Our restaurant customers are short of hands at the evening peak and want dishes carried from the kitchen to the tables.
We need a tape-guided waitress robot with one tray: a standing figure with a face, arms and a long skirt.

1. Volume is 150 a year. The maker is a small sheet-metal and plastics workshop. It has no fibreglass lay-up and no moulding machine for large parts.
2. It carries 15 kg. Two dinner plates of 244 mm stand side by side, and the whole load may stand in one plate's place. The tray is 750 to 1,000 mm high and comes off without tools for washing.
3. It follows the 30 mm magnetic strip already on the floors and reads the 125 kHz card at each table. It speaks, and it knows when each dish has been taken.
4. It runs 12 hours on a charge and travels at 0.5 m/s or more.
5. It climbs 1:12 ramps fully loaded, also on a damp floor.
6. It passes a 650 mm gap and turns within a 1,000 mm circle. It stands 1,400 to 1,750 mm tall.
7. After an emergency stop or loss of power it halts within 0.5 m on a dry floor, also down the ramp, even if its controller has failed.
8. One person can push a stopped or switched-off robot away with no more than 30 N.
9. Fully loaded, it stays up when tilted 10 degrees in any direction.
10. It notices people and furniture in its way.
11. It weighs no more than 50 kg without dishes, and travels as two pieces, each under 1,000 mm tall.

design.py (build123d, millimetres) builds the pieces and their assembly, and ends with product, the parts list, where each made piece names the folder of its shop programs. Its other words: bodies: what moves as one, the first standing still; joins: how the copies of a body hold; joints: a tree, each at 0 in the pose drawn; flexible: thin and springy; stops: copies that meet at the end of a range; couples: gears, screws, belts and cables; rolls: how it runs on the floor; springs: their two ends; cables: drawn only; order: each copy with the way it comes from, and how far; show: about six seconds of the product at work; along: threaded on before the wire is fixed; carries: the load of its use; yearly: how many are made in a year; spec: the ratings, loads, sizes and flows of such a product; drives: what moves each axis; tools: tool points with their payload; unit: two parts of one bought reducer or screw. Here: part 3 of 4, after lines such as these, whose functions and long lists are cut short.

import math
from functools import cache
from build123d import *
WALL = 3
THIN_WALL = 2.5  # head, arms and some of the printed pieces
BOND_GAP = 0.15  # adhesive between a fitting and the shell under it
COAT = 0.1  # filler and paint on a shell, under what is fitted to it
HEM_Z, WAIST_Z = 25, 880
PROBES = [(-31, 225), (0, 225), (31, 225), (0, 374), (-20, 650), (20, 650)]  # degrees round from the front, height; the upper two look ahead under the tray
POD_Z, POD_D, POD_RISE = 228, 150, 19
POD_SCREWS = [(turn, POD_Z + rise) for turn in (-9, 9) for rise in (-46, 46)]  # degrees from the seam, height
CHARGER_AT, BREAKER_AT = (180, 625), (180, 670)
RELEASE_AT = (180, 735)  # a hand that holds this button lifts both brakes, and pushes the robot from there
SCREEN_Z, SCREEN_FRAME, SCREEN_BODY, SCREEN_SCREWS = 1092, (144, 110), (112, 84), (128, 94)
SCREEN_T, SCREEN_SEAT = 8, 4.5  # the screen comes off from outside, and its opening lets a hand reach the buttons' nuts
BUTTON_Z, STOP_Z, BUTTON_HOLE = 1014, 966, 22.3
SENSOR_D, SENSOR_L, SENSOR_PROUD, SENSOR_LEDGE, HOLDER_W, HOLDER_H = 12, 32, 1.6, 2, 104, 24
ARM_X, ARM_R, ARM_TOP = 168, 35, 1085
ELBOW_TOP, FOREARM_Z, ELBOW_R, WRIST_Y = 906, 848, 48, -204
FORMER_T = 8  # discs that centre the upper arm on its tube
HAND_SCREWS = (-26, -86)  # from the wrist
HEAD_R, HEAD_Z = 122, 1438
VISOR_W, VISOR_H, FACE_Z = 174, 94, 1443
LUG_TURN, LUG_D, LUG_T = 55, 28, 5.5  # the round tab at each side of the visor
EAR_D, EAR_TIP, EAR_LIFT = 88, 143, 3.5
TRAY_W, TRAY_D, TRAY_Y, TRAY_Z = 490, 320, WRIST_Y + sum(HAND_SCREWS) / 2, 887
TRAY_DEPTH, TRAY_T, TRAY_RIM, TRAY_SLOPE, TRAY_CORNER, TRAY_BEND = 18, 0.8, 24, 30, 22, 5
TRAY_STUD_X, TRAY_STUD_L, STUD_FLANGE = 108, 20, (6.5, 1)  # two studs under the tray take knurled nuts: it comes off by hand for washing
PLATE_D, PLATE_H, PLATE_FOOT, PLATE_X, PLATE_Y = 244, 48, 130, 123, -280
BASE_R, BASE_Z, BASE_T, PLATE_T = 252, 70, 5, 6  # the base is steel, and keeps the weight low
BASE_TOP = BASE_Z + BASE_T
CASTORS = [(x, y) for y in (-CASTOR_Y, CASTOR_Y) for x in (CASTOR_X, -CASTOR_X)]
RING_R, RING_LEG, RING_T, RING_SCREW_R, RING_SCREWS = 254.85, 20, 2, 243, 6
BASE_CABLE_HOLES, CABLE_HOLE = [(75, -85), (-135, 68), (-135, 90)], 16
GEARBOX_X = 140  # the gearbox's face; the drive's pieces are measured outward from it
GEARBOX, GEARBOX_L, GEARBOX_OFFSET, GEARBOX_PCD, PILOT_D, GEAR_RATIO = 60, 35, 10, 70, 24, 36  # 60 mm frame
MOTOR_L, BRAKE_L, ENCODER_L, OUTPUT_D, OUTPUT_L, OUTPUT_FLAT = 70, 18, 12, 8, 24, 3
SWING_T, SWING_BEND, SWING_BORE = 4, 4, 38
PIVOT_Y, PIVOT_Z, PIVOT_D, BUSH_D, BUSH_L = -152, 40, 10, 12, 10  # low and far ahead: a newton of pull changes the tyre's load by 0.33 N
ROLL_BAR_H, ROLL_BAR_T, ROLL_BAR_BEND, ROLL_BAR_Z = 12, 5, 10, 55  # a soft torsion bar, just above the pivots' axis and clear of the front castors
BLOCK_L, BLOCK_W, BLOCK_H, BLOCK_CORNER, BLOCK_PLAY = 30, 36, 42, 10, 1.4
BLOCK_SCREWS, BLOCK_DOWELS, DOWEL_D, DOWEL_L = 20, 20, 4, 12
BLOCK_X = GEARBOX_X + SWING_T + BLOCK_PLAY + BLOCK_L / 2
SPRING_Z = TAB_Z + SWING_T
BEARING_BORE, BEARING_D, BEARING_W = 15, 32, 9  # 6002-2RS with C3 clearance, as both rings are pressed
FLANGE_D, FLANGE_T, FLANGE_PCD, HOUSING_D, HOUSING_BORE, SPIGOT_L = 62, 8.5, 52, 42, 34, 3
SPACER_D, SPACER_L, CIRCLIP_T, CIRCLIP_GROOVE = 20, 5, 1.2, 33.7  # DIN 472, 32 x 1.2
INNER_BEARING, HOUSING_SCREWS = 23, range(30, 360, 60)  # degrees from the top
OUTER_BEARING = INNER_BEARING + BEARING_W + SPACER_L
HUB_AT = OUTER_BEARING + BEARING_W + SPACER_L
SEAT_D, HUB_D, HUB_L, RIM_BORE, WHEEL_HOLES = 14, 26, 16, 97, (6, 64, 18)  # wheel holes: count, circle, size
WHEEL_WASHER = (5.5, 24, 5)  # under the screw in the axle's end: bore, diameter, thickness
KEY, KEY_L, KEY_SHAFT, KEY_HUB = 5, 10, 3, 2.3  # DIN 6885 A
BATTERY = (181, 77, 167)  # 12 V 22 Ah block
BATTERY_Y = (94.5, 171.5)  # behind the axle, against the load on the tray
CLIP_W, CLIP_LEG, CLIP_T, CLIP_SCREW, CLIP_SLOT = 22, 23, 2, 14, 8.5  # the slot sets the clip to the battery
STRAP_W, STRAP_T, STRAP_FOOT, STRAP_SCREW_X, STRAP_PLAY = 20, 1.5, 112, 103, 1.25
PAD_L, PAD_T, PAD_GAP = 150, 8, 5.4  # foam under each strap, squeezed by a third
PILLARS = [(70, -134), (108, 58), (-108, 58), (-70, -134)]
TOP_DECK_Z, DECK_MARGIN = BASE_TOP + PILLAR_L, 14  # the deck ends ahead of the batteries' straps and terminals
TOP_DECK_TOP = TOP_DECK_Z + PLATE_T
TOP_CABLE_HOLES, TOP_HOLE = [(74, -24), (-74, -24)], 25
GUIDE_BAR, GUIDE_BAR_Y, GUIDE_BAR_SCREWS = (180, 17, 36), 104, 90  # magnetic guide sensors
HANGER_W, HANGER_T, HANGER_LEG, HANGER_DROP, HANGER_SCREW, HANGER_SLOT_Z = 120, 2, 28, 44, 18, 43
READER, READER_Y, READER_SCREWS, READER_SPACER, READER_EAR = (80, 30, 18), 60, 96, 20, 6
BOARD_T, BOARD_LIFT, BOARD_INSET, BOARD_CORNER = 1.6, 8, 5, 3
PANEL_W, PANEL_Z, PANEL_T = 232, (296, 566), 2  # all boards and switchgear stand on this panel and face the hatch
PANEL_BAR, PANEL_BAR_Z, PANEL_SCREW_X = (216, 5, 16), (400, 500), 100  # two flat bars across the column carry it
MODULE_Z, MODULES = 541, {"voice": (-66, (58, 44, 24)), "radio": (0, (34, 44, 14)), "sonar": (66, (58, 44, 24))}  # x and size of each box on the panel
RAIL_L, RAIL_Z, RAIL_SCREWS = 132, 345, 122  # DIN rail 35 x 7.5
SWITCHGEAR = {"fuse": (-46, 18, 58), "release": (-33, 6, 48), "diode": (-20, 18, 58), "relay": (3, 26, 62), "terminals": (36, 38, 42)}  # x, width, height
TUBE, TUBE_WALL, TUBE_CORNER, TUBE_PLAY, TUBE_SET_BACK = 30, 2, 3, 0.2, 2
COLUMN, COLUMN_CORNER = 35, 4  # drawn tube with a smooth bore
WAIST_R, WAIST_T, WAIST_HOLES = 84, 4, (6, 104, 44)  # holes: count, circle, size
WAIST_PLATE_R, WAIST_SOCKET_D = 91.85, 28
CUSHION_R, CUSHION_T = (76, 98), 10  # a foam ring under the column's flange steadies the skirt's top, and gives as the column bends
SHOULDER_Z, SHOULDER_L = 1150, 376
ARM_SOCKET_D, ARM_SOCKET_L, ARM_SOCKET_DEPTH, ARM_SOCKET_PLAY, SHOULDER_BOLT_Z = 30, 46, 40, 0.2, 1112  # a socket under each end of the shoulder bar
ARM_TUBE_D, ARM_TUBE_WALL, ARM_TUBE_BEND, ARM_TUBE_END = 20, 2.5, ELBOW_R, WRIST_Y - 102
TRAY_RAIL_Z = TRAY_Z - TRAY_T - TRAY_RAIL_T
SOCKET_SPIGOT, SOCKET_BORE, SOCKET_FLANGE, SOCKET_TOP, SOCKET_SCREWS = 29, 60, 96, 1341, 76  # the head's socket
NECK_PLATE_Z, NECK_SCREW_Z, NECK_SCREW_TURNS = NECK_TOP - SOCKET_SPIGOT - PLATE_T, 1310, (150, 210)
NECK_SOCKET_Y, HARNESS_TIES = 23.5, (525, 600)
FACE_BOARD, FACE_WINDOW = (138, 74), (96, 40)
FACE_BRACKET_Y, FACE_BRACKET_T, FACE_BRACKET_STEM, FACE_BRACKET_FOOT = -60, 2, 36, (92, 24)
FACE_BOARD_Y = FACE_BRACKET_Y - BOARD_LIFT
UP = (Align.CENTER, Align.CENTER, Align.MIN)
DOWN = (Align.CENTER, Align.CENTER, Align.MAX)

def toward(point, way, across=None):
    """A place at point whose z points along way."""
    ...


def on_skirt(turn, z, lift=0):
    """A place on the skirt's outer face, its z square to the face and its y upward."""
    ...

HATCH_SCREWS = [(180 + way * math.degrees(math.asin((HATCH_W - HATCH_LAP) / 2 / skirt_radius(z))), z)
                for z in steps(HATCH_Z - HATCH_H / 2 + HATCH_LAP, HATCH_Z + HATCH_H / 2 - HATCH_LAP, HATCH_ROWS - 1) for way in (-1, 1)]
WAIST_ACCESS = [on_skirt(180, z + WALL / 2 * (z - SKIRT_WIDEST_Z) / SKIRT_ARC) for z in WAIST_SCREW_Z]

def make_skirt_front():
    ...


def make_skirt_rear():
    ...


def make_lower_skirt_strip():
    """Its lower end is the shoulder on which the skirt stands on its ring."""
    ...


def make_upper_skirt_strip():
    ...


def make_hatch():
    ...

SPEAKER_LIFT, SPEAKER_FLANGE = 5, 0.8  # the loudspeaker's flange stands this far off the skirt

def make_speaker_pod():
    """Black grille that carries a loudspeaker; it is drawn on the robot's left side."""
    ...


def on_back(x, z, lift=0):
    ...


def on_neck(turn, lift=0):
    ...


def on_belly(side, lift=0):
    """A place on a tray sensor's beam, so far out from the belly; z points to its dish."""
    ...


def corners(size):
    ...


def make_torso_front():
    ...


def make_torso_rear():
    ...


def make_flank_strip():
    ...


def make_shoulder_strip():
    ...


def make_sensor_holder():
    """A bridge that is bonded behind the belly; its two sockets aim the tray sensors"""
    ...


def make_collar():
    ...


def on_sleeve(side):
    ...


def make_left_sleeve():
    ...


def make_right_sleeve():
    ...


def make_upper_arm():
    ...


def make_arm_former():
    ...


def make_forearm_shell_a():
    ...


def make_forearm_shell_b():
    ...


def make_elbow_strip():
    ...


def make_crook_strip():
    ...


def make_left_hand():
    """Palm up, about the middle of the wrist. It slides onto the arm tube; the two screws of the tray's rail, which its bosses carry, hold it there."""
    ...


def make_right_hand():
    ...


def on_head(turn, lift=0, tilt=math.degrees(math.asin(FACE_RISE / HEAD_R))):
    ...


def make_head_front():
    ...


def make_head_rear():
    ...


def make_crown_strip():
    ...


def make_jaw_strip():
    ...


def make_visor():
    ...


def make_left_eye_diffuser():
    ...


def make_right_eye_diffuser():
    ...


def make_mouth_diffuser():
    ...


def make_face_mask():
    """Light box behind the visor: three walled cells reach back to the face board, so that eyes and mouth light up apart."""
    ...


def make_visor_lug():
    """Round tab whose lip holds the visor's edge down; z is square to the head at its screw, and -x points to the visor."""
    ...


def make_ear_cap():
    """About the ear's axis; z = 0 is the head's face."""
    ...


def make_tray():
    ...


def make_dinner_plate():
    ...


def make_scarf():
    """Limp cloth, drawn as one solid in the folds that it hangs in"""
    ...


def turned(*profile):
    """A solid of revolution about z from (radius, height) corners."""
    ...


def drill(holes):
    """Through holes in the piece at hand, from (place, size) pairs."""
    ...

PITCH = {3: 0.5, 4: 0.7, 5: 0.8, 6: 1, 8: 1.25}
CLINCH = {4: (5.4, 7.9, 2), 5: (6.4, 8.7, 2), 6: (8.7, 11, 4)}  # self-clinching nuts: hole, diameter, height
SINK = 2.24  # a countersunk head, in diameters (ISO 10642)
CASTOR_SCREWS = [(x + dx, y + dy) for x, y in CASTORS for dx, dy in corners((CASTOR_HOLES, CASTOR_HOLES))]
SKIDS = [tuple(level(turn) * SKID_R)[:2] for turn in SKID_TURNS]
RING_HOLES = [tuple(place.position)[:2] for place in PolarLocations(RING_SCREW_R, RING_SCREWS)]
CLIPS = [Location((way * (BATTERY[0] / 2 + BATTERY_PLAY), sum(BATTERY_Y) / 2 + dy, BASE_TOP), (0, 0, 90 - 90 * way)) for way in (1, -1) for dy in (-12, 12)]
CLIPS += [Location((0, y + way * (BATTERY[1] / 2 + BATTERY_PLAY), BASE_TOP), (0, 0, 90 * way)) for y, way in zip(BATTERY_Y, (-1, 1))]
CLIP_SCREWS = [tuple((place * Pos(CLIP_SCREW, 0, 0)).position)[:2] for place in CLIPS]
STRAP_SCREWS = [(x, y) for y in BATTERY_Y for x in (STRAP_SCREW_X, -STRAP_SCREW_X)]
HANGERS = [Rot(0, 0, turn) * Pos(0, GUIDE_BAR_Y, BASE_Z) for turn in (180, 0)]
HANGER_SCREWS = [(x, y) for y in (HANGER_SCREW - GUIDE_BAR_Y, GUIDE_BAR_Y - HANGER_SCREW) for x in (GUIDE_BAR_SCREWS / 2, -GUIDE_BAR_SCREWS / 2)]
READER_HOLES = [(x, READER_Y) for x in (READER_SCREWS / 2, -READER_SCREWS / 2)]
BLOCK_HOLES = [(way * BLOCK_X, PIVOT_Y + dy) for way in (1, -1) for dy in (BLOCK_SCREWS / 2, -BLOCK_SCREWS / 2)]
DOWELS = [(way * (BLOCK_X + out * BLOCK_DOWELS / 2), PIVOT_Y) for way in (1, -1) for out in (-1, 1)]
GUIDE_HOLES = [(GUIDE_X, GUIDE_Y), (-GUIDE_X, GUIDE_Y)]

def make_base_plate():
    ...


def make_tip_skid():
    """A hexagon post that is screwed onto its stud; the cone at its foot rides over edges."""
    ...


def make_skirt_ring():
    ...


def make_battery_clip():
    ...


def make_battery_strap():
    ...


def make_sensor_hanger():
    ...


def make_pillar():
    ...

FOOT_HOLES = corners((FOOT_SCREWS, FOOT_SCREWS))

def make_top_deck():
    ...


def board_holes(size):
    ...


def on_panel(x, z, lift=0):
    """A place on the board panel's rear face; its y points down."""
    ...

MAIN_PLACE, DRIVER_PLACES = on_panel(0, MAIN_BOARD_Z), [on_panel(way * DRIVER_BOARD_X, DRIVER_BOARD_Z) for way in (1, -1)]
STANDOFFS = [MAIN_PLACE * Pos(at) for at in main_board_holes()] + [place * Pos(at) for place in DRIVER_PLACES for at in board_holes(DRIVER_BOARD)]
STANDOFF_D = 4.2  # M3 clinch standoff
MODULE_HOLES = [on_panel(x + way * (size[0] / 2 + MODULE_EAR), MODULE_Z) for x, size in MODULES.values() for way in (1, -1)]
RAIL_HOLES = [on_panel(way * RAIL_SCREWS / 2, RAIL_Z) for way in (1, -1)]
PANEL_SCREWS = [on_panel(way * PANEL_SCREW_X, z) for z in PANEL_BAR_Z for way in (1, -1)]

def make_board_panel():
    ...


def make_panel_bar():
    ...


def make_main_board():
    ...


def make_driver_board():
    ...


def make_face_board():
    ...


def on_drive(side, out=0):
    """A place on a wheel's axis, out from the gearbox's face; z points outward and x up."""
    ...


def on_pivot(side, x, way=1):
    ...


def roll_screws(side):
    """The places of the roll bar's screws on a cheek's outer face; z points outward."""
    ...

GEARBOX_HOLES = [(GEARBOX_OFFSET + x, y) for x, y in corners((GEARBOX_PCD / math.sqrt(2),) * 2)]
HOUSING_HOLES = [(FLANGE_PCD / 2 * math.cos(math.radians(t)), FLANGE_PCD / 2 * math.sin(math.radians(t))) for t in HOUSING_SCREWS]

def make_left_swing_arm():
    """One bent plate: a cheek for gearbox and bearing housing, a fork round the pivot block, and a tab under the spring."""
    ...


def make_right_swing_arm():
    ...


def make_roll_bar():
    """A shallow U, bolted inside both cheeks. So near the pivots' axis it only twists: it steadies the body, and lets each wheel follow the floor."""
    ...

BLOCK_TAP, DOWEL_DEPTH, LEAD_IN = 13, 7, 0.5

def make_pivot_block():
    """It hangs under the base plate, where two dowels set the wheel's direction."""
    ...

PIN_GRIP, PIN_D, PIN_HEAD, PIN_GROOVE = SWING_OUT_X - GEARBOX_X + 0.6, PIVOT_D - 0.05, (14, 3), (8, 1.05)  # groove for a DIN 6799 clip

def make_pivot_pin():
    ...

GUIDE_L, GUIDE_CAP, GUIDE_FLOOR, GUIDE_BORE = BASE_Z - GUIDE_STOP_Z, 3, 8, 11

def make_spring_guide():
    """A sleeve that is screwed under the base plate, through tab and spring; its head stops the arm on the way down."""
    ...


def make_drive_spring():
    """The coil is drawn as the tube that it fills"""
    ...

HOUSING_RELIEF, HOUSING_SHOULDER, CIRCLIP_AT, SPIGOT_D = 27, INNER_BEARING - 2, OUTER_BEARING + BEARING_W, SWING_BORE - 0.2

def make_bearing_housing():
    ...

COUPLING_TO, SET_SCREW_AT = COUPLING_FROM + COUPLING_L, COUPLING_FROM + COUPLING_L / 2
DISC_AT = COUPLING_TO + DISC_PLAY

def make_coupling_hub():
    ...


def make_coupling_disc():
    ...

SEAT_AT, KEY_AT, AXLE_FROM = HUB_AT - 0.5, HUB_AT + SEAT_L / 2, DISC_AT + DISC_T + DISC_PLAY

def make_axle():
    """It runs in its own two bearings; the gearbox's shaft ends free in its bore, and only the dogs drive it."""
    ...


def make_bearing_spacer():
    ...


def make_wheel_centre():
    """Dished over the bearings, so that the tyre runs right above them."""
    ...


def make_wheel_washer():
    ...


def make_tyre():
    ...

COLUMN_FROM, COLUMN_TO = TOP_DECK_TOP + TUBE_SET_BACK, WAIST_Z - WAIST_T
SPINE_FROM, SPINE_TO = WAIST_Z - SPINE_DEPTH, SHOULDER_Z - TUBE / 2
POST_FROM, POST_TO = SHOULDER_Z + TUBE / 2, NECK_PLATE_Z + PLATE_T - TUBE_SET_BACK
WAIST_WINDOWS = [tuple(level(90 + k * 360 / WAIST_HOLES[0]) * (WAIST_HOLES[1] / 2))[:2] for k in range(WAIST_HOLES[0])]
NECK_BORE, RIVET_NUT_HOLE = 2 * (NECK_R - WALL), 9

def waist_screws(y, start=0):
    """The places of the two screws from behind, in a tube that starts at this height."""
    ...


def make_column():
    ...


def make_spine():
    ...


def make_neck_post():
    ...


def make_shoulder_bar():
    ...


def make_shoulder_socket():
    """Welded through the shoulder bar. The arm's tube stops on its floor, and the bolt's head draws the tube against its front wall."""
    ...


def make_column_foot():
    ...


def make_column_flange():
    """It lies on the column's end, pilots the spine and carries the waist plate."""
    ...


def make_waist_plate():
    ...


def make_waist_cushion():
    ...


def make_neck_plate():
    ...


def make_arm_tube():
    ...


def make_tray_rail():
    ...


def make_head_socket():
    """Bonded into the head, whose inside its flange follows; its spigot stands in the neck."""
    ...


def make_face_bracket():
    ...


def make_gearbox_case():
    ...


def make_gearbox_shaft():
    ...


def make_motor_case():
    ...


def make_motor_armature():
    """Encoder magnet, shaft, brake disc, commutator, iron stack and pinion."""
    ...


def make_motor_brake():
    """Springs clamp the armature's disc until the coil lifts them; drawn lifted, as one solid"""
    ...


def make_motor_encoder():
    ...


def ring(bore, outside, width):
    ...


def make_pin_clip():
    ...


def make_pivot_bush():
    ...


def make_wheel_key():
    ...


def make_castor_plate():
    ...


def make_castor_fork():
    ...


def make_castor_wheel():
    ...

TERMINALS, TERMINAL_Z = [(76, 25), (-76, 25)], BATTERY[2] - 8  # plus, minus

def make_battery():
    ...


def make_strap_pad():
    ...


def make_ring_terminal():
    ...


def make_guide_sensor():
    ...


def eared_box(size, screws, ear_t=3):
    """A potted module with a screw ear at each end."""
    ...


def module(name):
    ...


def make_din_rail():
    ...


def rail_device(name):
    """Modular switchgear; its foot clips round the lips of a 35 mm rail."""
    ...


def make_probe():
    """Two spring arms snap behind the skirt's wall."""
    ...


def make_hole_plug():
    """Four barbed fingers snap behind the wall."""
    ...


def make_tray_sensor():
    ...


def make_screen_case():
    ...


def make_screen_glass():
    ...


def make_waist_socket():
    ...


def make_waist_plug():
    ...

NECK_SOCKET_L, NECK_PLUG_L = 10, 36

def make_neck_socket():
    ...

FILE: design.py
def make_neck_plug():
    with BuildPart() as plug:
        add(turned((0, 10), (3.25, 10), (3.25, 2.5), (5, 2.5), (5, NECK_PLUG_L - 10), (3, NECK_PLUG_L), (0, NECK_PLUG_L)))
    return plug.part


HARNESS_D = 9
HARNESS_Y = -(COLUMN + HARNESS_D) / 2 - 0.5


def make_cable_tie():
    with BuildPart() as tie:
        for grow, mode in ((1.2, Mode.ADD), (0, Mode.SUBTRACT)):
            with BuildSketch():
                with GridLocations(COLUMN - 2 * COLUMN_CORNER, COLUMN - 2 * COLUMN_CORNER, 2, 2):
                    Circle(COLUMN_CORNER + grow)
                with Locations((0, HARNESS_Y)):
                    Circle(HARNESS_D / 2 + 0.5 + grow)
                make_hull()
            extrude(amount=4.8, mode=mode)
        with Locations((COLUMN / 2 + 1, 0, 2.4)):
            Box(5, 7, 7, align=(Align.MIN, Align.CENTER, Align.CENTER))
    return tie.part


# ================================================================ standard fasteners
def hexagon(flats, height, bore):
    with BuildPart() as nut:
        with BuildSketch():
            RegularPolygon(flats / 2, 6, major_radius=False)
            Circle(bore / 2, mode=Mode.SUBTRACT)
        extrude(amount=height)
    return nut.part


def lock_nut():
    d, flats, body, height = 6, 10, 5.2, 7
    with BuildPart() as nut:
        add(hexagon(flats, body, d))
        add(ring(d, 0.9 * flats, height))
    return nut.part


def clinch_nut(d):
    shank, body, height = CLINCH[d]
    with BuildPart() as nut:
        add(turned((d / 2, -0.9), (shank / 2, -0.9), (shank / 2, 0), (body / 2, 0), (body / 2, height), (d / 2, height)))
    return nut.part


def clinch_stud():
    with BuildPart() as stud:
        Cylinder(3, 16, align=UP)
        chamfer(stud.edges().sort_by(Axis.Z)[-1], 0.6)
    return stud.part


def make_ring_screw():
    """DIN 6921: the flange bridges its slot in the base."""
    r, length, flats, head, flange = 2.5, 10, 8, 5.4, 11.8
    with BuildPart() as bolt:
        with BuildSketch():
            RegularPolygon(flats / 2, 6, major_radius=False)
        extrude(amount=head)
        add(turned((0, -length), (r - 0.6, -length), (r, 0.8 - length), (r, 0), (flange / 2, 0), (flange / 2, 1), (r, 2.4), (0, 2.4)))
    return bolt.part


def make_block_dowel():
    with BuildPart() as dowel:
        Cylinder(DOWEL_D / 2, DOWEL_L, align=UP)
        chamfer(dowel.edges().filter_by(GeomType.CIRCLE), 0.4)
    return dowel.part


def make_waist_nut():
    """Rivet nut, drawn without the collar that it folds behind the wall"""
    body = RIVET_NUT_HOLE / 2
    with BuildPart() as nut:
        add(turned((3.6, 0.5), (5, 0.5), (5, 0), (body, 0), (body, -13.5), (body - 0.5, -14), (3, -14), (3, -7), (3.6, -7)))
    return nut.part


def make_tray_stud():
    with BuildPart() as stud:
        Cylinder(2.5, TRAY_STUD_L, align=UP)
        chamfer(stud.edges().sort_by(Axis.Z)[-1], 0.5)
        Cylinder(STUD_FLANGE[0] / 2, STUD_FLANGE[1], align=UP)
    return stud.part


def make_tray_nut():
    with BuildPart() as nut:
        add(turned((2.5, 0), (5, 0), (5, 6.5), (10, 6.5), (10, 11.5), (2.5, 11.5)))
    return nut.part


def bonding_nut():
    with BuildPart() as nut:
        add(ring(4, 15, 1.2))
        add(hexagon(7, 4.4, 4))
    return nut.part


@cache
def screw(name):
    """A screw by its standard's name; the head bears on z = 0 and the shank points down."""
    kind, size = name.split()
    d, length = map(float, size.lstrip("M").split("x"))
    r = d / 2
    head = {"ISO4762": [(r, 0), (0.75 * d + 0.5, 0), (0.75 * d + 0.5, 0.9 * d), (0.65 * d + 0.5, d), (0, d)],
            "ISO7380": [(r, 0), (0.95 * d, 0), (0.95 * d, 0.1 * d), (0.75 * d, 0.36 * d), (0.4 * d, 0.55 * d), (0, 0.55 * d)],
            "ISO7045": [(r, 0), (0.93 * d, 0), (0.93 * d, 0.4 * d), (0.55 * d, 0.8 * d), (0, 0.8 * d)],
            "TAPPING": [(r, 0), (0.94 * d, 0), (0.94 * d, 0.45 * d), (0.6 * d, 0.8 * d), (0, 0.8 * d)],
            "ISO10642": [(r, r - SINK * r), (SINK * r, 0), (0, 0)],
            "ISO4026": [(r, 0), (0, 0)]}[kind]
    point = 0.8 * d if kind == "TAPPING" else 0.12 * d
    with BuildPart() as solid:
        add(turned((0, -length), (max(r - point, 0.35), -length), (r, point - length), *head))
        with BuildSketch(Plane.XY.offset(head[-1][1])):
            if kind in ("ISO7045", "TAPPING"):
                Rectangle(d, 0.22 * d)
                Rectangle(0.22 * d, d)
            else:
                RegularPolygon({"ISO4762": 0.4, "ISO4026": 0.25}.get(kind, 0.31) * d, 6, major_radius=False)
        extrude(amount=-0.4 * d, mode=Mode.SUBTRACT)
    return solid.part


# ================================================================ loudspeakers, sockets and switches, to their data sheets
SPEAKER_D, SPEAKER_DEPTH, SPEAKER_CONE_D, SPEAKER_BASKET = 78, 34, 70, (56, 20)  # basket: floor diameter, depth
SPEAKER_SCREWS, SPEAKER_TAGS = corners((63, 63)), (-3, 3)
MAGNET_D, MAGNET_BORE, MAGNET_T, POLE_PLATE = 50, 22, 8, 3


def make_loudspeaker_frame():
    mouth, floor, deep, t = SPEAKER_CONE_D / 2, SPEAKER_BASKET[0] / 2, SPEAKER_BASKET[1], SPEAKER_FLANGE
    with BuildPart() as frame:
        add(turned((0, -deep), (floor, -deep), (mouth + 0.9, 0), (mouth + 0.9, t), (mouth, t), (floor - 0.9, t - deep), (0, t - deep)))
        with Locations((0, 0, -deep / 2)):
            with PolarLocations((mouth + floor) / 2, 4):
                Box(12, 30, deep / 2, mode=Mode.SUBTRACT)  # windows behind the cone
        with BuildSketch():
            Circle(SPEAKER_D / 2)
            with Locations(*SPEAKER_SCREWS):
                Circle(4)
            make_hull()
            Circle(mouth, mode=Mode.SUBTRACT)
            with Locations(*SPEAKER_SCREWS):
                Circle(2, mode=Mode.SUBTRACT)
        extrude(amount=t)
        with Locations((0, 0, -deep), (0, 0, POLE_PLATE - SPEAKER_DEPTH)):
            Cylinder(MAGNET_D / 2 - 1, POLE_PLATE, align=DOWN)
        with Locations((0, 0, -deep)):
            Cylinder(MAGNET_BORE / 2 - 2, SPEAKER_DEPTH - deep, align=DOWN)  # pole
    return frame.part


def make_loudspeaker_magnet():
    with BuildPart() as magnet:
        with Locations((0, 0, POLE_PLATE - SPEAKER_DEPTH)):
            add(ring(MAGNET_BORE, MAGNET_D, MAGNET_T))
        chamfer(magnet.edges().filter_by(GeomType.CIRCLE), 0.5)
    return magnet.part


def make_loudspeaker_cone():
    """Edge, roll, cone and dust cap, under the card ring that holds the edge down."""
    edge, coil, low, roll, faces = SPEAKER_CONE_D / 2 - 0.5, MAGNET_BORE / 2 - 1.4, 2.5 - SPEAKER_BASKET[1], 6, (SPEAKER_FLANGE, SPEAKER_FLANGE + 0.4)
    with BuildPart() as cone:
        with BuildSketch(Plane.XZ):
            with BuildLine():
                for z in faces:
                    Line((edge + 2, z), (edge, z))
                    ThreePointArc((edge, z), (edge - roll / 2, z + 2), (edge - roll, z))
                    Line((edge - roll, z), (coil, low + z))
                    ThreePointArc((coil, low + z), (coil / 2, low + z + 2.5), (0, low + z + 3.4))
                Line(*[(edge + 2, z) for z in faces])
                Line(*[(0, low + z + 3.4) for z in faces])
            make_face()
        revolve(axis=Axis.Z)
        with Locations((0, 0, SPEAKER_FLANGE)):
            add(ring(SPEAKER_CONE_D + 1, SPEAKER_D - 1, 1.2))
    return cone.part


def make_loudspeaker_terminals():
    behind = (Align.CENTER, Align.MAX, Align.MAX)
    with BuildPart() as terminals:
        with Locations((0, 0.9 - MAGNET_D / 2, -SPEAKER_BASKET[1])):
            Box(10, 2.8, 1, align=behind)  # fibre board under the basket's floor
            with Locations(*[(x, 0, -1) for x in SPEAKER_TAGS]):
                Box(2.4, 9, 0.5, align=behind)
    return terminals.part


GX_THREAD, GX_FRONT, GX_BACK, GX_FLANGE, GX_BORE, GX_NUT = 16, 11.5, 7.5, (19, 2.5), 13.2, (18, 2)  # GX16; flange: diameter, height; nut: flats, height
GX_PINS, GX_PIN_D, GX_PIN_L, GX_CUP, GX_GRIP = [(0, -3.8), (3.3, 1.9), (-3.3, 1.9)], 2, 21.5, 4.5, 0.04


def make_charging_socket():
    with BuildPart() as shell:
        Cylinder(GX_THREAD / 2, GX_FRONT, align=UP)
        chamfer(shell.faces().sort_by(Axis.Z)[-1].edges(), 0.4)
        Cylinder(GX_THREAD / 2, GX_BACK, align=DOWN)
        Cylinder(GX_FLANGE[0] / 2, GX_FLANGE[1], align=DOWN)
        drill([((0, 0), GX_BORE)])
        with Locations((0, GX_BORE / 2)):
            Box(2.2, 1.2, GX_FRONT, align=UP, mode=Mode.SUBTRACT)  # for the plug's key
    return shell.part


def make_charging_socket_insert():
    with BuildPart() as insert:
        with Locations((0, 0, -GX_BACK)):
            Cylinder((GX_BORE + GX_GRIP) / 2, GX_BACK + 1, align=UP)
        drill([(at, GX_PIN_D - GX_GRIP) for at in GX_PINS])
    return insert.part


def make_charging_socket_pins():
    with BuildPart() as pins:
        with Locations(*[(x, y, -GX_BACK - GX_CUP) for x, y in GX_PINS]):
            Cylinder(GX_PIN_D / 2, GX_PIN_L, align=UP)
            Cylinder(0.6, GX_CUP - 0.5, align=UP, mode=Mode.SUBTRACT)  # solder cups
        chamfer(pins.faces().group_by(Axis.Z)[-1].edges(), 0.4)
    return pins.part


NUT_PANEL = 2  # the nuts of these units are drawn for a panel so thick


def make_charging_socket_nut():
    with BuildPart() as nut:
        with Locations((0, 0, NUT_PANEL)):
            add(hexagon(*GX_NUT, GX_THREAD))
    return nut.part


BREAKER_BODY, BREAKER_NECK, BREAKER_NUT, BREAKER_TABS = (15, 29, 45), (10, 10), (14, 2.5), (9, -9)  # neck: thread, length; nut: flats, height
BREAKER_BUTTON_D, BREAKER_TRAVEL, BREAKER_TAB_L = 7, 4, 9


def make_breaker_body():
    with BuildPart() as body:
        Box(*BREAKER_BODY, align=DOWN)
        fillet(body.edges().filter_by(Axis.Z), 1.5)
        add(ring(BREAKER_BUTTON_D + 0.2, *BREAKER_NECK))
        with Locations(*[(0, y, -BREAKER_BODY[2]) for y in BREAKER_TABS]):
            Box(6.3, 0.8, BREAKER_TAB_L, align=DOWN)
    return body.part


def make_breaker_button():
    with BuildPart() as button:
        with Locations((0, 0, BREAKER_TRAVEL)):
            Cylinder(BREAKER_BUTTON_D / 2, BREAKER_NECK[1] + 4, align=UP)
        fillet(button.edges().sort_by(Axis.Z)[-1], 1)
    return button.part


BUTTON_THREAD, BUTTON_THREAD_L, BUTTON_HEAD, BUTTON_NUT, BUTTON_DEPTH = 22, 16, (25, 2.2), (25, 3), 30  # head: diameter, height; nut: flats, height
CAP_D, CAP_T, CAP_RISE, CAP_TRAVEL, LIGHT_RING_D = 17, 2.8, 0.3, 3, 19.4
BUTTON_TABS, BUTTON_TAB_L = [(-5.5, 0), (0, 0), (5.5, 0), (0, -5.5), (0, 5.5)], 7
CAP_FROM = BUTTON_HEAD[1] + CAP_RISE - CAP_T


def button_body(tabs):
    with BuildPart() as body:
        Cylinder(BUTTON_HEAD[0] / 2, BUTTON_HEAD[1], align=UP)
        chamfer(body.edges().sort_by(Axis.Z)[-1], 0.8)
        Cylinder(BUTTON_THREAD / 2, BUTTON_THREAD_L, align=DOWN)
        Cylinder(BUTTON_THREAD / 2 - 1, BUTTON_DEPTH, align=DOWN)  # switch block
        with Locations(*[(x, y, -BUTTON_DEPTH) for x, y in BUTTON_TABS[:tabs]]):
            Box(0.5, 2.8, BUTTON_TAB_L, align=DOWN)
        with Locations((0, 0, BUTTON_HEAD[1])):
            Cylinder(LIGHT_RING_D / 2, 0.25, align=DOWN, mode=Mode.SUBTRACT)
        with Locations((0, 0, CAP_FROM - CAP_TRAVEL - 0.1)):
            Cylinder(CAP_D / 2 + 0.1, 9, align=UP, mode=Mode.SUBTRACT)
    return body.part


def button_cap():
    with BuildPart() as cap:
        with Locations((0, 0, CAP_FROM)):
            Cylinder(CAP_D / 2, CAP_T, align=UP)
        fillet(cap.edges().sort_by(Axis.Z)[-1], 0.25)
    return cap.part


def button_nut():
    with BuildPart() as nut:
        with Locations((0, 0, -NUT_PANEL - BUTTON_NUT[1])):
            add(hexagon(*BUTTON_NUT, BUTTON_THREAD))
    return nut.part


STOP_COLLAR, STOP_HEAD, STOP_NUT = (29.5, 11), (40, 19), (29, 6)  # diameter, height
STOP_STEM, STOP_RISE, STOP_TRAVEL, STOP_THREAD_L, STOP_DEPTH, STOP_BLOCK = 18, 39, 5, 13, 47, (10, 38)
STOP_CLAMP_Z = 8 - STOP_DEPTH


def make_stop_button_body():
    with BuildPart() as body:
        Cylinder(STOP_COLLAR[0] / 2, STOP_COLLAR[1], align=UP)
        fillet(body.edges().group_by(Axis.Z)[-1], 1.2)
        Cylinder(BUTTON_THREAD / 2, STOP_THREAD_L, align=DOWN)
        with Locations((0, 0, STOP_COLLAR[1])):
            Hole(STOP_STEM / 2 + 0.15, STOP_TRAVEL + 1)
    return body.part


def make_stop_button_head():
    with BuildPart() as head:
        with Locations((0, 0, STOP_RISE)):
            Cylinder(STOP_HEAD[0] / 2, STOP_HEAD[1], align=DOWN)
        fillet(head.edges().group_by(Axis.Z)[-1], STOP_HEAD[1] / 2)
        fillet(head.edges().group_by(Axis.Z)[0], 1.5)
        with Locations((0, 0, STOP_COLLAR[1] - 0.8)):
            Cylinder(STOP_STEM / 2, STOP_HEAD[1], align=UP)
    return head.part


def make_stop_button_nut():
    with BuildPart() as nut:
        with Locations((0, 0, -NUT_PANEL - STOP_NUT[1])):
            add(ring(BUTTON_THREAD, *STOP_NUT))
        with PolarLocations(STOP_NUT[0] / 2, 12):
            Hole(1.5)
    return nut.part


def make_stop_button_contacts():
    with BuildPart() as contacts:
        with Locations((0, 0, -STOP_THREAD_L)):
            Box(STOP_COLLAR[0], STOP_COLLAR[0], 6, align=DOWN)  # coupling on the body's end
            fillet(contacts.edges().filter_by(Axis.Z), 2)
        with Locations((0, 0, -STOP_DEPTH)):
            Box(*STOP_BLOCK, STOP_DEPTH - STOP_THREAD_L - 6, align=UP)
            with GridLocations(0, STOP_BLOCK[1] - 10, 1, 2):
                Cylinder(3.25, 2, align=UP, mode=Mode.SUBTRACT)  # terminal screws
        with Locations(*[(0, way * STOP_BLOCK[1] / 2, STOP_CLAMP_Z) for way in (1, -1)]):
            Box(4.5, 12, 4.5, mode=Mode.SUBTRACT)  # the wires go in at the block's ends
    return contacts.part


CIRCLIP_B, CIRCLIP_LUG, CIRCLIP_GAP, CIRCLIP_EYE = 3.2, 5.4, 6.6, 2.5  # width opposite the gap, lugs' height, gap as fitted, plier holes


def make_bore_circlip():
    outer = CIRCLIP_GROOVE / 2
    reach, across = outer - CIRCLIP_LUG + CIRCLIP_EYE, CIRCLIP_GAP / 2 + CIRCLIP_EYE
    turn = math.asin(across / reach)
    with BuildPart() as clip:
        with BuildSketch() as flat:
            Circle(outer + CIRCLIP_B)
            with Locations((0, -0.2 * CIRCLIP_B)):
                Circle(outer - 0.8 * CIRCLIP_B, mode=Mode.SUBTRACT)  # the ring thins toward its lugs
            with Locations(Rot(0, 0, math.degrees(turn)) * Pos(-CIRCLIP_GAP / 4, -outer)):
                Rectangle(2 * CIRCLIP_EYE + CIRCLIP_GAP / 2, 2 * CIRCLIP_LUG)
            mirror(about=Plane.YZ)
            Circle(outer, mode=Mode.INTERSECT)
            Rectangle(CIRCLIP_GAP, 2 * outer, align=(Align.CENTER, Align.MAX), mode=Mode.SUBTRACT)
            fillet(flat.vertices(), 0.2 * CIRCLIP_B)
            with Locations(*[(way * across, -reach * math.cos(turn)) for way in (1, -1)]):
                Circle(CIRCLIP_EYE / 2, mode=Mode.SUBTRACT)
        extrude(amount=CIRCLIP_T)
    return clip.part


GROMMETS = {  # hole, bore, panel, lip
    "Base grommet": (CABLE_HOLE, 10, BASE_T, 1), "Top grommet": (TOP_HOLE, 19, PLATE_T, 1)}


def grommet(name):
    """Its panel stands on z = 0."""
    hole, bore, panel, lip = GROMMETS[name]
    with BuildPart() as solid:
        with Locations((0, 0, -lip), (0, 0, panel)):
            Cylinder(hole / 2 + lip, lip, align=UP)
        fillet(solid.edges().filter_by(GeomType.CIRCLE), 0.4 * lip)
        Cylinder(hole / 2, panel, align=UP)
        drill([((0, 0), bore)])
    return solid.part


# ================================================================ assembly
SCREWS = {  # piece: standard
    "Hanger screw": "ISO4762 M4x6", "Guide sensor screw": "ISO4762 M4x10", "Reader screw": "ISO4762 M4x30", "Block screw": "ISO4762 M5x16", "Guide screw": "ISO4762 M6x20",
    "Gearbox screw": "ISO10642 M4x12", "Housing screw": "ISO4762 M3x12", "Coupling set screw": "ISO4026 M5x12", "Wheel screw": "ISO4762 M5x16", "Clip screw": "ISO4762 M5x8",
    "Strap screw": "ISO4762 M5x8", "Terminal screw": "ISO4762 M5x8", "Board screw": "ISO4762 M3x6", "Pillar screw": "ISO4762 M8x25", "Deck screw": "ISO4762 M8x25", "Foot screw": "ISO4762 M6x20",
    "Panel screw": "ISO4762 M5x8", "Module screw": "ISO4762 M4x10", "Rail screw": "ISO7380 M4x8", "Pod screw": "TAPPING 3.5x13", "Speaker screw": "TAPPING 2.9x9.5",
    "Hatch screw": "ISO7380 M4x12", "Waist screw": "ISO4762 M6x20", "Shoulder bolt": "ISO4762 M6x30", "Screen screw": "ISO7380 M4x12", "Hand screw": "ISO10642 M5x50",
    "Bracket screw": "TAPPING 3.5x13", "Face board screw": "ISO7045 M3x6", "Visor screw": "ISO7380 M4x12", "Neck screw": "ISO7380 M4x12", "Roll bar screw": "ISO4762 M6x20"}
SIDES = (1, -1)  # left, right
OVER = Rot(180, 0, 0)
HEAD = Pos(0, 0, HEAD_Z)
CASTOR_PLACES = [Location((x, y, BASE_Z), (0, 0, -90)) for x, y in CASTORS]
READER_Z = BASE_Z - READER_SPACER
BOTH_SIDES = [Rot(0, 0, 0), Rot(0, 0, 180)]
POD_SCREW_PLACES = [pod * on_skirt(90 + turn, z, -WALL - 0.05) * OVER for pod in BOTH_SIDES for turn, z in POD_SCREWS]
SPEAKER_PLACES = [pod * on_skirt(90, POD_Z, SPEAKER_LIFT) for pod in BOTH_SIDES]
BATTERY_PLACES = [Location((0, y, BASE_TOP)) for y in BATTERY_Y]
TERMINAL_PLACES = [battery * Location((x, y, TERMINAL_Z), (0, 0, 0 if x > 0 else 180)) for battery in BATTERY_PLACES for x, y in TERMINALS]
LUG_PLACES = [HEAD * on_head(LUG_TURN), HEAD * on_head(-LUG_TURN) * Rot(0, 0, 180)]
FACE = toward((0, FACE_BOARD_Y, FACE_Z), (0, -1, 0), (1, 0, 0))
CHARGER_PLACE = on_skirt(*CHARGER_AT, -WALL - 0.2)
BREAKER_PLACE = on_skirt(*BREAKER_AT, -WALL - 0.2)
RELEASE_PLACE, RELEASE_NUT_SAG = on_skirt(*RELEASE_AT, COAT), 0.75  # the nut bears on the hollow wall with its corners
WAIST_SOCKET = Pos(*WAIST_WINDOWS[0], WAIST_Z)
NECK_SOCKET = Pos(0, NECK_SOCKET_Y, NECK_PLATE_Z + PLATE_T)
ACCESS_PLACES = [place * Pos(0, 0, COAT) for place in WAIST_ACCESS] + [on_sleeve(side) for side in SIDES]


def screws(name, places):
    return [place * screw(SCREWS[name]) for place in places]


def from_above(points, z):
    return [Pos(x, y, z) for x, y in points]


def from_below(points, z):
    return [Pos(x, y, z) * OVER for x, y in points]


def lifted(places, lift, turn=Location()):
    return [place * Pos(0, 0, lift) * turn for place in places]


def copies(piece, places):
    return [place * piece for place in places]


def both_drives(piece, out=0, shift=Location()):
    return [on_drive(side, out) * shift * piece for side in SIDES]


if __name__ == "__main__":
    motor_axis = Pos(GEARBOX_OFFSET, 0, 0)
    bearing_places = [on_drive(side, out) for side in SIDES for out in (INNER_BEARING, OUTER_BEARING)]
    roll_places = [place for side in SIDES for place in roll_screws(side)]
    arm_places = [Pos(side * ARM_X, 0, 0) for side in SIDES]
    tray_studs = [(side * TRAY_STUD_X, TRAY_Y) for side in SIDES]
    assembly = Compound(children=[
        Pos(0, 0, BASE_Z) * make_base_plate(),  # Base plate-1
        *copies(grommet("Base grommet"), from_above(BASE_CABLE_HOLES, BASE_Z)),  # Base grommet
        *copies(make_castor_plate(), CASTOR_PLACES),  # Castor plate
        *copies(make_castor_fork(), CASTOR_PLACES),  # Castor fork
        *copies(make_castor_wheel(), CASTOR_PLACES),  # Castor wheel
        *copies(clinch_stud(), from_below(CASTOR_SCREWS, BASE_TOP)),  # Castor stud
        *copies(lock_nut(), from_below(CASTOR_SCREWS, BASE_Z - 2)),  # Castor nut
        *copies(make_tip_skid(), from_above(SKIDS, BASE_Z)),  # Tip skid
        *copies(clinch_stud(), from_below(SKIDS, BASE_TOP)),  # Skid stud
        *copies(make_sensor_hanger(), HANGERS),  # Sensor hanger
        *copies(make_guide_sensor(), [place * Pos(0, 0, HANGER_SLOT_Z - BASE_Z) for place in HANGERS]),  # Guide sensor
        *screws("Guide sensor screw", [place * toward((x * GUIDE_BAR_SCREWS / 2, -HANGER_T, HANGER_SLOT_Z - BASE_Z), (0, -1, 0)) for place in HANGERS for x in SIDES]),  # Guide sensor screw
        *screws("Hanger screw", from_below(HANGER_SCREWS, BASE_Z - HANGER_T)),  # Hanger screw
        Pos(0, READER_Y, READER_Z) * OVER * eared_box(READER, READER_SCREWS, READER_EAR),  # Card reader-1
        *copies(ring(4.3, 8, READER_SPACER), from_above(READER_HOLES, READER_Z)),  # Reader spacer
        *screws("Reader screw", from_below(READER_HOLES, READER_Z - READER_EAR)),  # Reader screw
        *copies(make_pivot_block(), from_below([(side * BLOCK_X, PIVOT_Y) for side in SIDES], BASE_Z)),  # Pivot block
        *copies(make_block_dowel(), from_above(DOWELS, BASE_Z - DOWEL_DEPTH)),  # Block dowel
        *copies(make_pivot_bush(), [on_pivot(side, BLOCK_X + way * BLOCK_L / 2, way) for side in SIDES for way in (1, -1)]),  # Pivot bush
        *screws("Block screw", from_above(BLOCK_HOLES, BASE_TOP)),  # Block screw
        Location() * make_left_swing_arm(),  # Left swing arm-1
        Location() * make_right_swing_arm(),  # Right swing arm-1
        Location() * make_roll_bar(),  # Roll bar-1
        *screws("Roll bar screw", roll_places),  # Roll bar screw
        *copies(lock_nut(), lifted(roll_places, -SWING_T - ROLL_BAR_T, OVER)),  # Roll bar nut
        *copies(make_pivot_pin(), [on_pivot(side, GEARBOX_X, -1) for side in SIDES]),  # Pivot pin
        *copies(make_pin_clip(), [on_pivot(side, GEARBOX_X + PIN_GRIP + 0.025) for side in SIDES]),  # Pin clip
        *copies(make_spring_guide(), from_below(GUIDE_HOLES, BASE_Z)),  # Spring guide
        *copies(clinch_nut(6), from_above(GUIDE_HOLES, BASE_TOP)),  # Guide nut
        *copies(make_drive_spring(), from_above(GUIDE_HOLES, SPRING_Z)),  # Drive spring
        *screws("Guide screw", from_below(GUIDE_HOLES, BASE_Z - GUIDE_FLOOR)),  # Guide screw
        *both_drives(make_gearbox_case()),  # Gearbox case
        *both_drives(make_gearbox_shaft()),  # Gearbox shaft
        *both_drives(make_motor_case(), shift=motor_axis),  # Motor case
        *both_drives(make_motor_armature(), shift=motor_axis),  # Motor armature
        *both_drives(make_motor_brake(), shift=motor_axis),  # Motor brake
        *both_drives(make_motor_encoder(), shift=motor_axis),  # Motor encoder
        *screws("Gearbox screw", [on_drive(side, SWING_T) * Pos(*at) for side in SIDES for at in GEARBOX_HOLES]),  # Gearbox screw
        *both_drives(make_bearing_housing()),  # Bearing housing
        *screws("Housing screw", [on_drive(side, SWING_T + FLANGE_T) * Pos(*at) for side in SIDES for at in HOUSING_HOLES]),  # Housing screw
        *copies(ring(BEARING_BORE, 20.4, BEARING_W), bearing_places),  # Bearing inner ring
        *copies(ring(20.5, BEARING_D, BEARING_W), bearing_places),  # Bearing outer ring
        *copies(make_bearing_spacer(), [place * Pos(0, 0, BEARING_W) for place in bearing_places]),  # Bearing spacer
        *both_drives(make_bore_circlip(), CIRCLIP_AT + 0.05),  # Bore circlip
        *both_drives(make_axle()),  # Axle
        *both_drives(make_coupling_hub()),  # Coupling hub
        *both_drives(make_coupling_disc(), DISC_AT),  # Coupling disc
        *screws("Coupling set screw", [on_drive(side, SET_SCREW_AT) * toward((OUTPUT_FLAT + 12, 0, 0), (1, 0, 0)) for side in SIDES]),  # Coupling set screw

        *both_drives(make_wheel_key(), KEY_AT, toward((SEAT_D / 2 - KEY_SHAFT, 0, 0), (1, 0, 0), (0, 0, 1))),  # Wheel key
        *both_drives(make_wheel_centre()),  # Wheel centre
        *both_drives(make_tyre()),  # Tyre
        *both_drives(make_wheel_washer(), HUB_AT + HUB_L),  # Wheel washer
        *screws("Wheel screw", [on_drive(side, HUB_AT + HUB_L + WHEEL_WASHER[2]) for side in SIDES]),  # Wheel screw
        *copies(make_battery_clip(), CLIPS),  # Battery clip
        *screws("Clip screw", from_above(CLIP_SCREWS, BASE_TOP + CLIP_T)),  # Clip screw
        *copies(make_battery(), BATTERY_PLACES),  # Battery
        *copies(make_battery_strap(), BATTERY_PLACES),  # Battery strap
        *copies(make_strap_pad(), [place * Pos(0, 0, BATTERY[2] + PAD_GAP) for place in BATTERY_PLACES]),  # Strap pad
        *screws("Strap screw", from_above(STRAP_SCREWS, BASE_TOP + STRAP_T)),  # Strap screw
        *copies(make_ring_terminal(), TERMINAL_PLACES),  # Ring terminal
        *screws("Terminal screw", [place * Pos(0, 0, 1) for place in TERMINAL_PLACES]),  # Terminal screw
        *copies(make_pillar(), from_above(PILLARS, BASE_TOP)),  # Pillar
        *screws("Pillar screw", from_below(PILLARS, BASE_Z)),  # Pillar screw
        Pos(0, 0, TOP_DECK_Z) * make_top_deck(),  # Top deck-1
        *copies(grommet("Top grommet"), from_above(TOP_CABLE_HOLES, TOP_DECK_Z)),  # Top grommet
        *screws("Deck screw", from_above(PILLARS, TOP_DECK_TOP)),  # Deck screw
        Location() * make_board_panel(),  # Board panel-1
        *screws("Panel screw", PANEL_SCREWS),  # Panel screw
        *copies(clinch_nut(4), lifted(MODULE_HOLES + RAIL_HOLES, -PANEL_T, OVER)),  # Panel nut
        *copies(ring(3, STANDOFF_D, PANEL_T + BOARD_LIFT), lifted(STANDOFFS, -PANEL_T)),  # Deck standoff
        MAIN_PLACE * Pos(0, 0, BOARD_LIFT) * make_main_board(),  # Main board-1
        *copies(make_driver_board(), lifted(DRIVER_PLACES, BOARD_LIFT)),  # Driver board
        *screws("Board screw", lifted(STANDOFFS, BOARD_LIFT + BOARD_T)),  # Board screw
        on_panel(MODULES["voice"][0], MODULE_Z) * module("voice"),  # Voice module-1
        on_panel(MODULES["radio"][0], MODULE_Z) * module("radio"),  # Radio receiver-1
        on_panel(MODULES["sonar"][0], MODULE_Z) * module("sonar"),  # Sonar controller-1
        *screws("Module screw", lifted(MODULE_HOLES, 3)),  # Module screw
        on_panel(0, RAIL_Z) * make_din_rail(),  # DIN rail-1
        *screws("Rail screw", lifted(RAIL_HOLES, 1)),  # Rail screw
        on_panel(SWITCHGEAR["fuse"][0], RAIL_Z) * rail_device("fuse"),  # Fuse holder-1
        on_panel(SWITCHGEAR["release"][0], RAIL_Z) * rail_device("release"),  # Release fuse-1
        on_panel(SWITCHGEAR["diode"][0], RAIL_Z) * rail_device("diode"),  # Charging diode-1
        on_panel(SWITCHGEAR["relay"][0], RAIL_Z) * rail_device("relay"),  # Motor relay-1
        on_panel(SWITCHGEAR["terminals"][0], RAIL_Z) * rail_device("terminals"),  # Terminal block-1
        Pos(0, 0, TOP_DECK_TOP) * make_column_foot(),  # Column foot-1
        Pos(0, 0, COLUMN_FROM) * make_column(),  # Column-1
        *copies(make_panel_bar(), [Pos(0, (COLUMN + PANEL_BAR[1]) / 2, z) for z in PANEL_BAR_Z]),  # Panel bar
        Pos(0, 0, COLUMN_TO) * make_column_flange(),  # Column flange-1
        Pos(0, 0, COLUMN_TO - CUSHION_T) * make_waist_cushion(),  # Waist cushion-1
        *screws("Foot screw", from_above(FOOT_HOLES, TOP_DECK_TOP + PLATE_T)),  # Foot screw
        *copies(lock_nut(), from_below(FOOT_HOLES, TOP_DECK_Z)),  # Foot nut
        *copies(make_cable_tie(), [Pos(0, 0, z) for z in HARNESS_TIES]),  # Cable tie
        Pos(0, 0, BASE_TOP) * make_skirt_ring(),  # Skirt ring-1
        *copies(clinch_nut(5), from_above(RING_HOLES, BASE_TOP + RING_T)),  # Ring nut
        *copies(make_ring_screw(), from_below(RING_HOLES, BASE_Z)),  # Ring screw
        Location() * make_skirt_front(),  # Skirt front-1
        Location() * make_skirt_rear(),  # Skirt rear-1
        *copies(make_lower_skirt_strip(), BOTH_SIDES),  # Lower skirt strip
        *copies(make_upper_skirt_strip(), BOTH_SIDES),  # Upper skirt strip
        *copies(make_hole_plug(), ACCESS_PLACES),  # Hole plug
        *copies(make_probe(), [on_skirt(*at) for at in PROBES]),  # Ultrasonic probe
        *copies(make_speaker_pod(), BOTH_SIDES),  # Speaker pod
        *copies(make_loudspeaker_frame(), SPEAKER_PLACES),  # Loudspeaker frame
        *copies(make_loudspeaker_magnet(), SPEAKER_PLACES),  # Loudspeaker magnet
        *copies(make_loudspeaker_cone(), SPEAKER_PLACES),  # Loudspeaker cone
        *copies(make_loudspeaker_terminals(), SPEAKER_PLACES),  # Loudspeaker terminals
        *screws("Speaker screw", [place * Pos(*at) * OVER for place in SPEAKER_PLACES for at in SPEAKER_SCREWS]),  # Speaker screw
        *screws("Pod screw", POD_SCREW_PLACES),  # Pod screw
        Location() * make_hatch(),  # Hatch-1
        *copies(bonding_nut(), [on_skirt(*at, -WALL - BOND_GAP) * OVER for at in HATCH_SCREWS]),  # Hatch nut
        *screws("Hatch screw", [on_skirt(*at, WALL + 2.5 * COAT) for at in HATCH_SCREWS]),  # Hatch screw
        CHARGER_PLACE * make_charging_socket(),  # Charging socket-1
        CHARGER_PLACE * make_charging_socket_insert(),  # Charging socket insert-1
        CHARGER_PLACE * make_charging_socket_pins(),  # Charging socket pins-1
        on_skirt(*CHARGER_AT, COAT - NUT_PANEL) * make_charging_socket_nut(),  # Charging socket nut-1
        BREAKER_PLACE * make_breaker_body(),  # Breaker body-1
        BREAKER_PLACE * make_breaker_button(),  # Breaker button-1
        on_skirt(*BREAKER_AT, COAT) * hexagon(*BREAKER_NUT, BREAKER_NECK[0]),  # Breaker nut-1
        RELEASE_PLACE * button_body(3),  # Release button body-1
        RELEASE_PLACE * button_cap(),  # Release button cap-1
        on_skirt(*RELEASE_AT, NUT_PANEL - WALL - RELEASE_NUT_SAG) * button_nut(),  # Release button nut-1
        Pos(0, 0, WAIST_Z) * make_waist_plate(),  # Waist plate-1
        *copies(make_waist_nut(), waist_screws(TUBE / 2)),  # Waist nut
        *screws("Waist screw", waist_screws(COLUMN / 2)),  # Waist screw
        WAIST_SOCKET * make_waist_socket(),  # Waist socket-1
        WAIST_SOCKET * Pos(0, 0, WAIST_T) * hexagon(32, 4, WAIST_SOCKET_D),  # Waist socket nut-1
        WAIST_SOCKET * make_waist_plug(),  # Waist plug-1
        Pos(0, 0, SPINE_FROM) * make_spine(),  # Spine-1
        toward((-SHOULDER_L / 2, 0, SHOULDER_Z), (1, 0, 0), (0, 0, 1)) * make_shoulder_bar(),  # Shoulder bar-1
        *copies(make_shoulder_socket(), lifted(arm_places, SPINE_TO)),  # Shoulder socket
        Pos(0, 0, POST_FROM) * make_neck_post(),  # Neck post-1
        Pos(0, 0, NECK_PLATE_Z) * make_neck_plate(),  # Neck plate-1
        NECK_SOCKET * make_neck_socket(),  # Neck socket-1
        NECK_SOCKET * make_neck_plug(),  # Neck plug-1
        Location() * make_torso_front(),  # Torso front-1
        Location() * make_torso_rear(),  # Torso rear-1
        *copies(make_flank_strip(), BOTH_SIDES),  # Flank strip
        *copies(make_shoulder_strip(), BOTH_SIDES),  # Shoulder strip
        Location() * make_sensor_holder(),  # Sensor holder-1
        *copies(make_tray_sensor(), [on_belly(side, SENSOR_PROUD) for side in SIDES]),  # Tray sensor
        on_back(0, SCREEN_Z) * make_screen_case(),  # Screen case-1
        on_back(0, SCREEN_Z) * make_screen_glass(),  # Screen glass-1
        *copies(bonding_nut(), [on_back(x, SCREEN_Z + z, -WALL - BOND_GAP / 2) * OVER for x, z in corners(SCREEN_SCREWS)]),  # Screen nut
        *screws("Screen screw", [on_back(x, SCREEN_Z + z, SCREEN_SEAT) for x, z in corners(SCREEN_SCREWS)]),  # Screen screw
        on_back(0, BUTTON_Z) * button_body(5),  # Power button body-1
        on_back(0, BUTTON_Z) * button_cap(),  # Power button cap-1
        on_back(0, BUTTON_Z, NUT_PANEL - WALL) * button_nut(),  # Power button nut-1
        on_back(0, STOP_Z) * make_stop_button_body(),  # Stop button body-1
        on_back(0, STOP_Z) * make_stop_button_head(),  # Stop button head-1
        on_back(0, STOP_Z, NUT_PANEL - WALL) * make_stop_button_nut(),  # Stop button nut-1
        on_back(0, STOP_Z) * make_stop_button_contacts(),  # Stop button contacts-1
        Location() * make_collar(),  # Collar-1
        Location() * make_left_sleeve(),  # Left sleeve-1
        Location() * make_right_sleeve(),  # Right sleeve-1
        *copies(make_arm_tube(), arm_places),  # Arm tube
        *screws("Shoulder bolt", [toward((side * ARM_X, ARM_TUBE_D / 2, SHOULDER_BOLT_Z), (0, 1, 0)) for side in SIDES]),  # Shoulder bolt
        *copies(make_arm_former(), [Pos(side * ARM_X, 0, z) for side in SIDES for z in (ELBOW_TOP - FORMER_T / 2, ARM_TOP - FORMER_T)]),  # Arm former
        *copies(make_upper_arm(), [place * Pos(0, 0, ELBOW_TOP) for place in arm_places]),  # Upper arm
        *copies(make_forearm_shell_a(), arm_places),  # Forearm shell A
        *copies(make_forearm_shell_b(), arm_places),  # Forearm shell B
        *copies(make_elbow_strip(), arm_places),  # Elbow strip
        *copies(make_crook_strip(), arm_places),  # Crook strip
        Pos(ARM_X, WRIST_Y, FOREARM_Z) * make_left_hand(),  # Left hand-1
        Pos(-ARM_X, WRIST_Y, FOREARM_Z) * make_right_hand(),  # Right hand-1
        *copies(make_tray_rail(), [place * Pos(0, TRAY_Y, TRAY_RAIL_Z) * turn for place, turn in zip(arm_places, BOTH_SIDES)]),  # Tray rail
        *screws("Hand screw", [place * Pos(0, WRIST_Y + y, TRAY_Z - TRAY_T) for place in arm_places for y in HAND_SCREWS]),  # Hand screw
        Pos(0, TRAY_Y, TRAY_Z) * make_tray(),  # Tray-1
        *copies(make_tray_stud(), from_below(tray_studs, TRAY_Z - TRAY_T)),  # Tray stud
        *copies(make_tray_nut(), from_below(tray_studs, TRAY_RAIL_Z)),  # Tray nut
        *copies(make_dinner_plate(), [Pos(side * PLATE_X, PLATE_Y, TRAY_Z) for side in SIDES]),  # Dinner plate
        HEAD * make_head_socket(),  # Head socket-1
        *screws("Neck screw", [on_neck(turn, 1.5 * COAT) for turn in NECK_SCREW_TURNS]),  # Neck screw
        HEAD * make_face_bracket(),  # Face bracket-1
        *screws("Bracket screw", [Pos(side * SOCKET_SCREWS / 2, 0, SOCKET_TOP + FACE_BRACKET_T) for side in SIDES]),  # Bracket screw
        *copies(ring(3, STANDOFF_D, FACE_BRACKET_T + BOARD_LIFT), [FACE * Pos(*at, -FACE_BRACKET_T - BOARD_LIFT) for at in board_holes(FACE_BOARD)]),  # Face standoff
        FACE * make_face_board(),  # Face board-1
        *screws("Face board screw", [FACE * Pos(*at, BOARD_T) for at in board_holes(FACE_BOARD)]),  # Face board screw
        HEAD * make_head_front(),  # Head front-1
        HEAD * make_head_rear(),  # Head rear-1
        HEAD * make_crown_strip(),  # Crown strip-1
        *copies(make_jaw_strip(), [HEAD * turn for turn in BOTH_SIDES]),  # Jaw strip
        HEAD * make_face_mask(),  # Face mask-1
        HEAD * make_left_eye_diffuser(),  # Left eye diffuser-1
        HEAD * make_right_eye_diffuser(),  # Right eye diffuser-1
        HEAD * make_mouth_diffuser(),  # Mouth diffuser-1
        HEAD * make_visor(),  # Visor-1
        *copies(make_visor_lug(), LUG_PLACES),  # Visor lug
        *screws("Visor screw", [place * Pos(0, 0, LUG_T - 2) for place in LUG_PLACES]),  # Visor screw
        *copies(bonding_nut(), [place * Pos(0, 0, -THIN_WALL - 0.25) * OVER for place in LUG_PLACES]),  # Visor nut
        *copies(make_ear_cap(), [HEAD * on_head(turn, tilt=EAR_LIFT) for turn in (90, -90)]),  # Ear cap
        Location() * make_scarf(),  # Scarf-1
    ])


# ================================================================ product
WHITE, RED, FRAME, OPAL = "#f1efe8 paint", "#a5161b paint", "dark grey paint", "#eaf6ff plastic"
STEEL, ALUMINIUM, SHEET_ALUMINIUM = "mild steel S235", "aluminium 6061-T6", "aluminium 5052-H32"
GEARMOTOR = "DC gear motor 24 V 25 W 3000 rpm with 36:1 spur gearbox, spring-applied brake of 0.06 N m and Hall encoder, 60 mm frame, 83 rpm, 2.6 N m, 5 N m peak"
CASTOR = "swivel castor, top plate 60 x 60, 50 x 20 rubber, 40 kg"
STOP_BUTTON = "emergency stop button 22 mm, 40 mm head, twist release, 1 NC"
POWER_BUTTON = "panel push button 22 mm, latching, flush, 5 A, lit 24 V"
RELEASE_BUTTON = "panel push button 22 mm, momentary, flush, 5 A"
SCREEN = "serial touch screen 5 inch in a panel frame, 24 V 3 W"
SPEAKER = "full-range loudspeaker 78 x 78 x 34, 8 ohm, 10 W"
CHARGER = "GX aviation connector, 16 mm panel socket, 3 pins, 125 V, 7 A"
BREAKER = "panel circuit breaker with push-push on/off button, 1 pole, 10 A 48 V DC, M10 neck"
WAIST_CONNECTOR = "keyed circular connector 28 mm, 16 pins, 5 A, panel socket with cable plug"
NECK_CONNECTOR = "keyed circular connector 8 mm, 4 pins, 30 V 3 A, screw-in panel socket with snap-on cable plug"


def made(name, material, finish, **more):
    return {name: {"folder": name.lower().replace(" ", "_"), "material": material, "finish": finish, **more}}


def bought(name, what, material, finish, grams, *threads, **more):
    return {name: {"bought": what, "material": material, "finish": finish, "grams": grams, **({"threads": list(threads)} if threads else {}), **more}}


def thread(d, start, end, male=False, pitch=None):
    return {"male": male, "d": d, "pitch": pitch or PITCH[d], "from": list(start), "to": list(end)}


def push_button(name, what):
    return {**bought(f"{name} body", what, "stainless steel 304", "stainless steel", 28.8, thread(BUTTON_THREAD, (0, 0, 0), (0, 0, -BUTTON_THREAD_L), True, 1)),
            **bought(f"{name} cap", what, "stainless steel 304", "stainless steel", 4.8),
            **bought(f"{name} nut", what, "nickel brass", "nickel", 5, thread(BUTTON_THREAD, (0, 0, -NUT_PANEL), (0, 0, -NUT_PANEL - BUTTON_NUT[1]), pitch=1))}


def each(name, first, last=None):
    """Copies 1 to first, or first to last."""
    return [f"{name}-{k}" for k in (range(first, last + 1) if last else range(1, first + 1))]


def of_side(k, **counts):
    """The copies of drive or arm k (0 left, 1 right), from how many of each piece it has."""
    return [copy for name, n in counts.items() for copy in each(name.replace("_", " "), k * n + 1, k * n + n)]


def put(what, way=None, travel=60, **more):
    step = {"put": [what] if isinstance(what, str) else what, **more}
    return {**step, "from": [round(v, 4) for v in way], "travel": travel} if way is not None else step


def put_each(name, places, travel=40, first=1):
    """One step a copy, each along its own axis."""
    return [put(f"{name}-{k}", place.z_axis.direction, travel) for k, place in enumerate(places, first)]


BONDING_NUT = ("bonding nut M4 on a 15 mm disc", "zinc steel", "zinc steel", 2.3, thread(4, (0, 0, 0), (0, 0, 4.4)))
ABOVE, BELOW, FRONT, BEHIND = (0, 0, 1), (0, 0, -1), (0, -1, 0), (0, 1, 0)
HAND = ("Left", "Right")
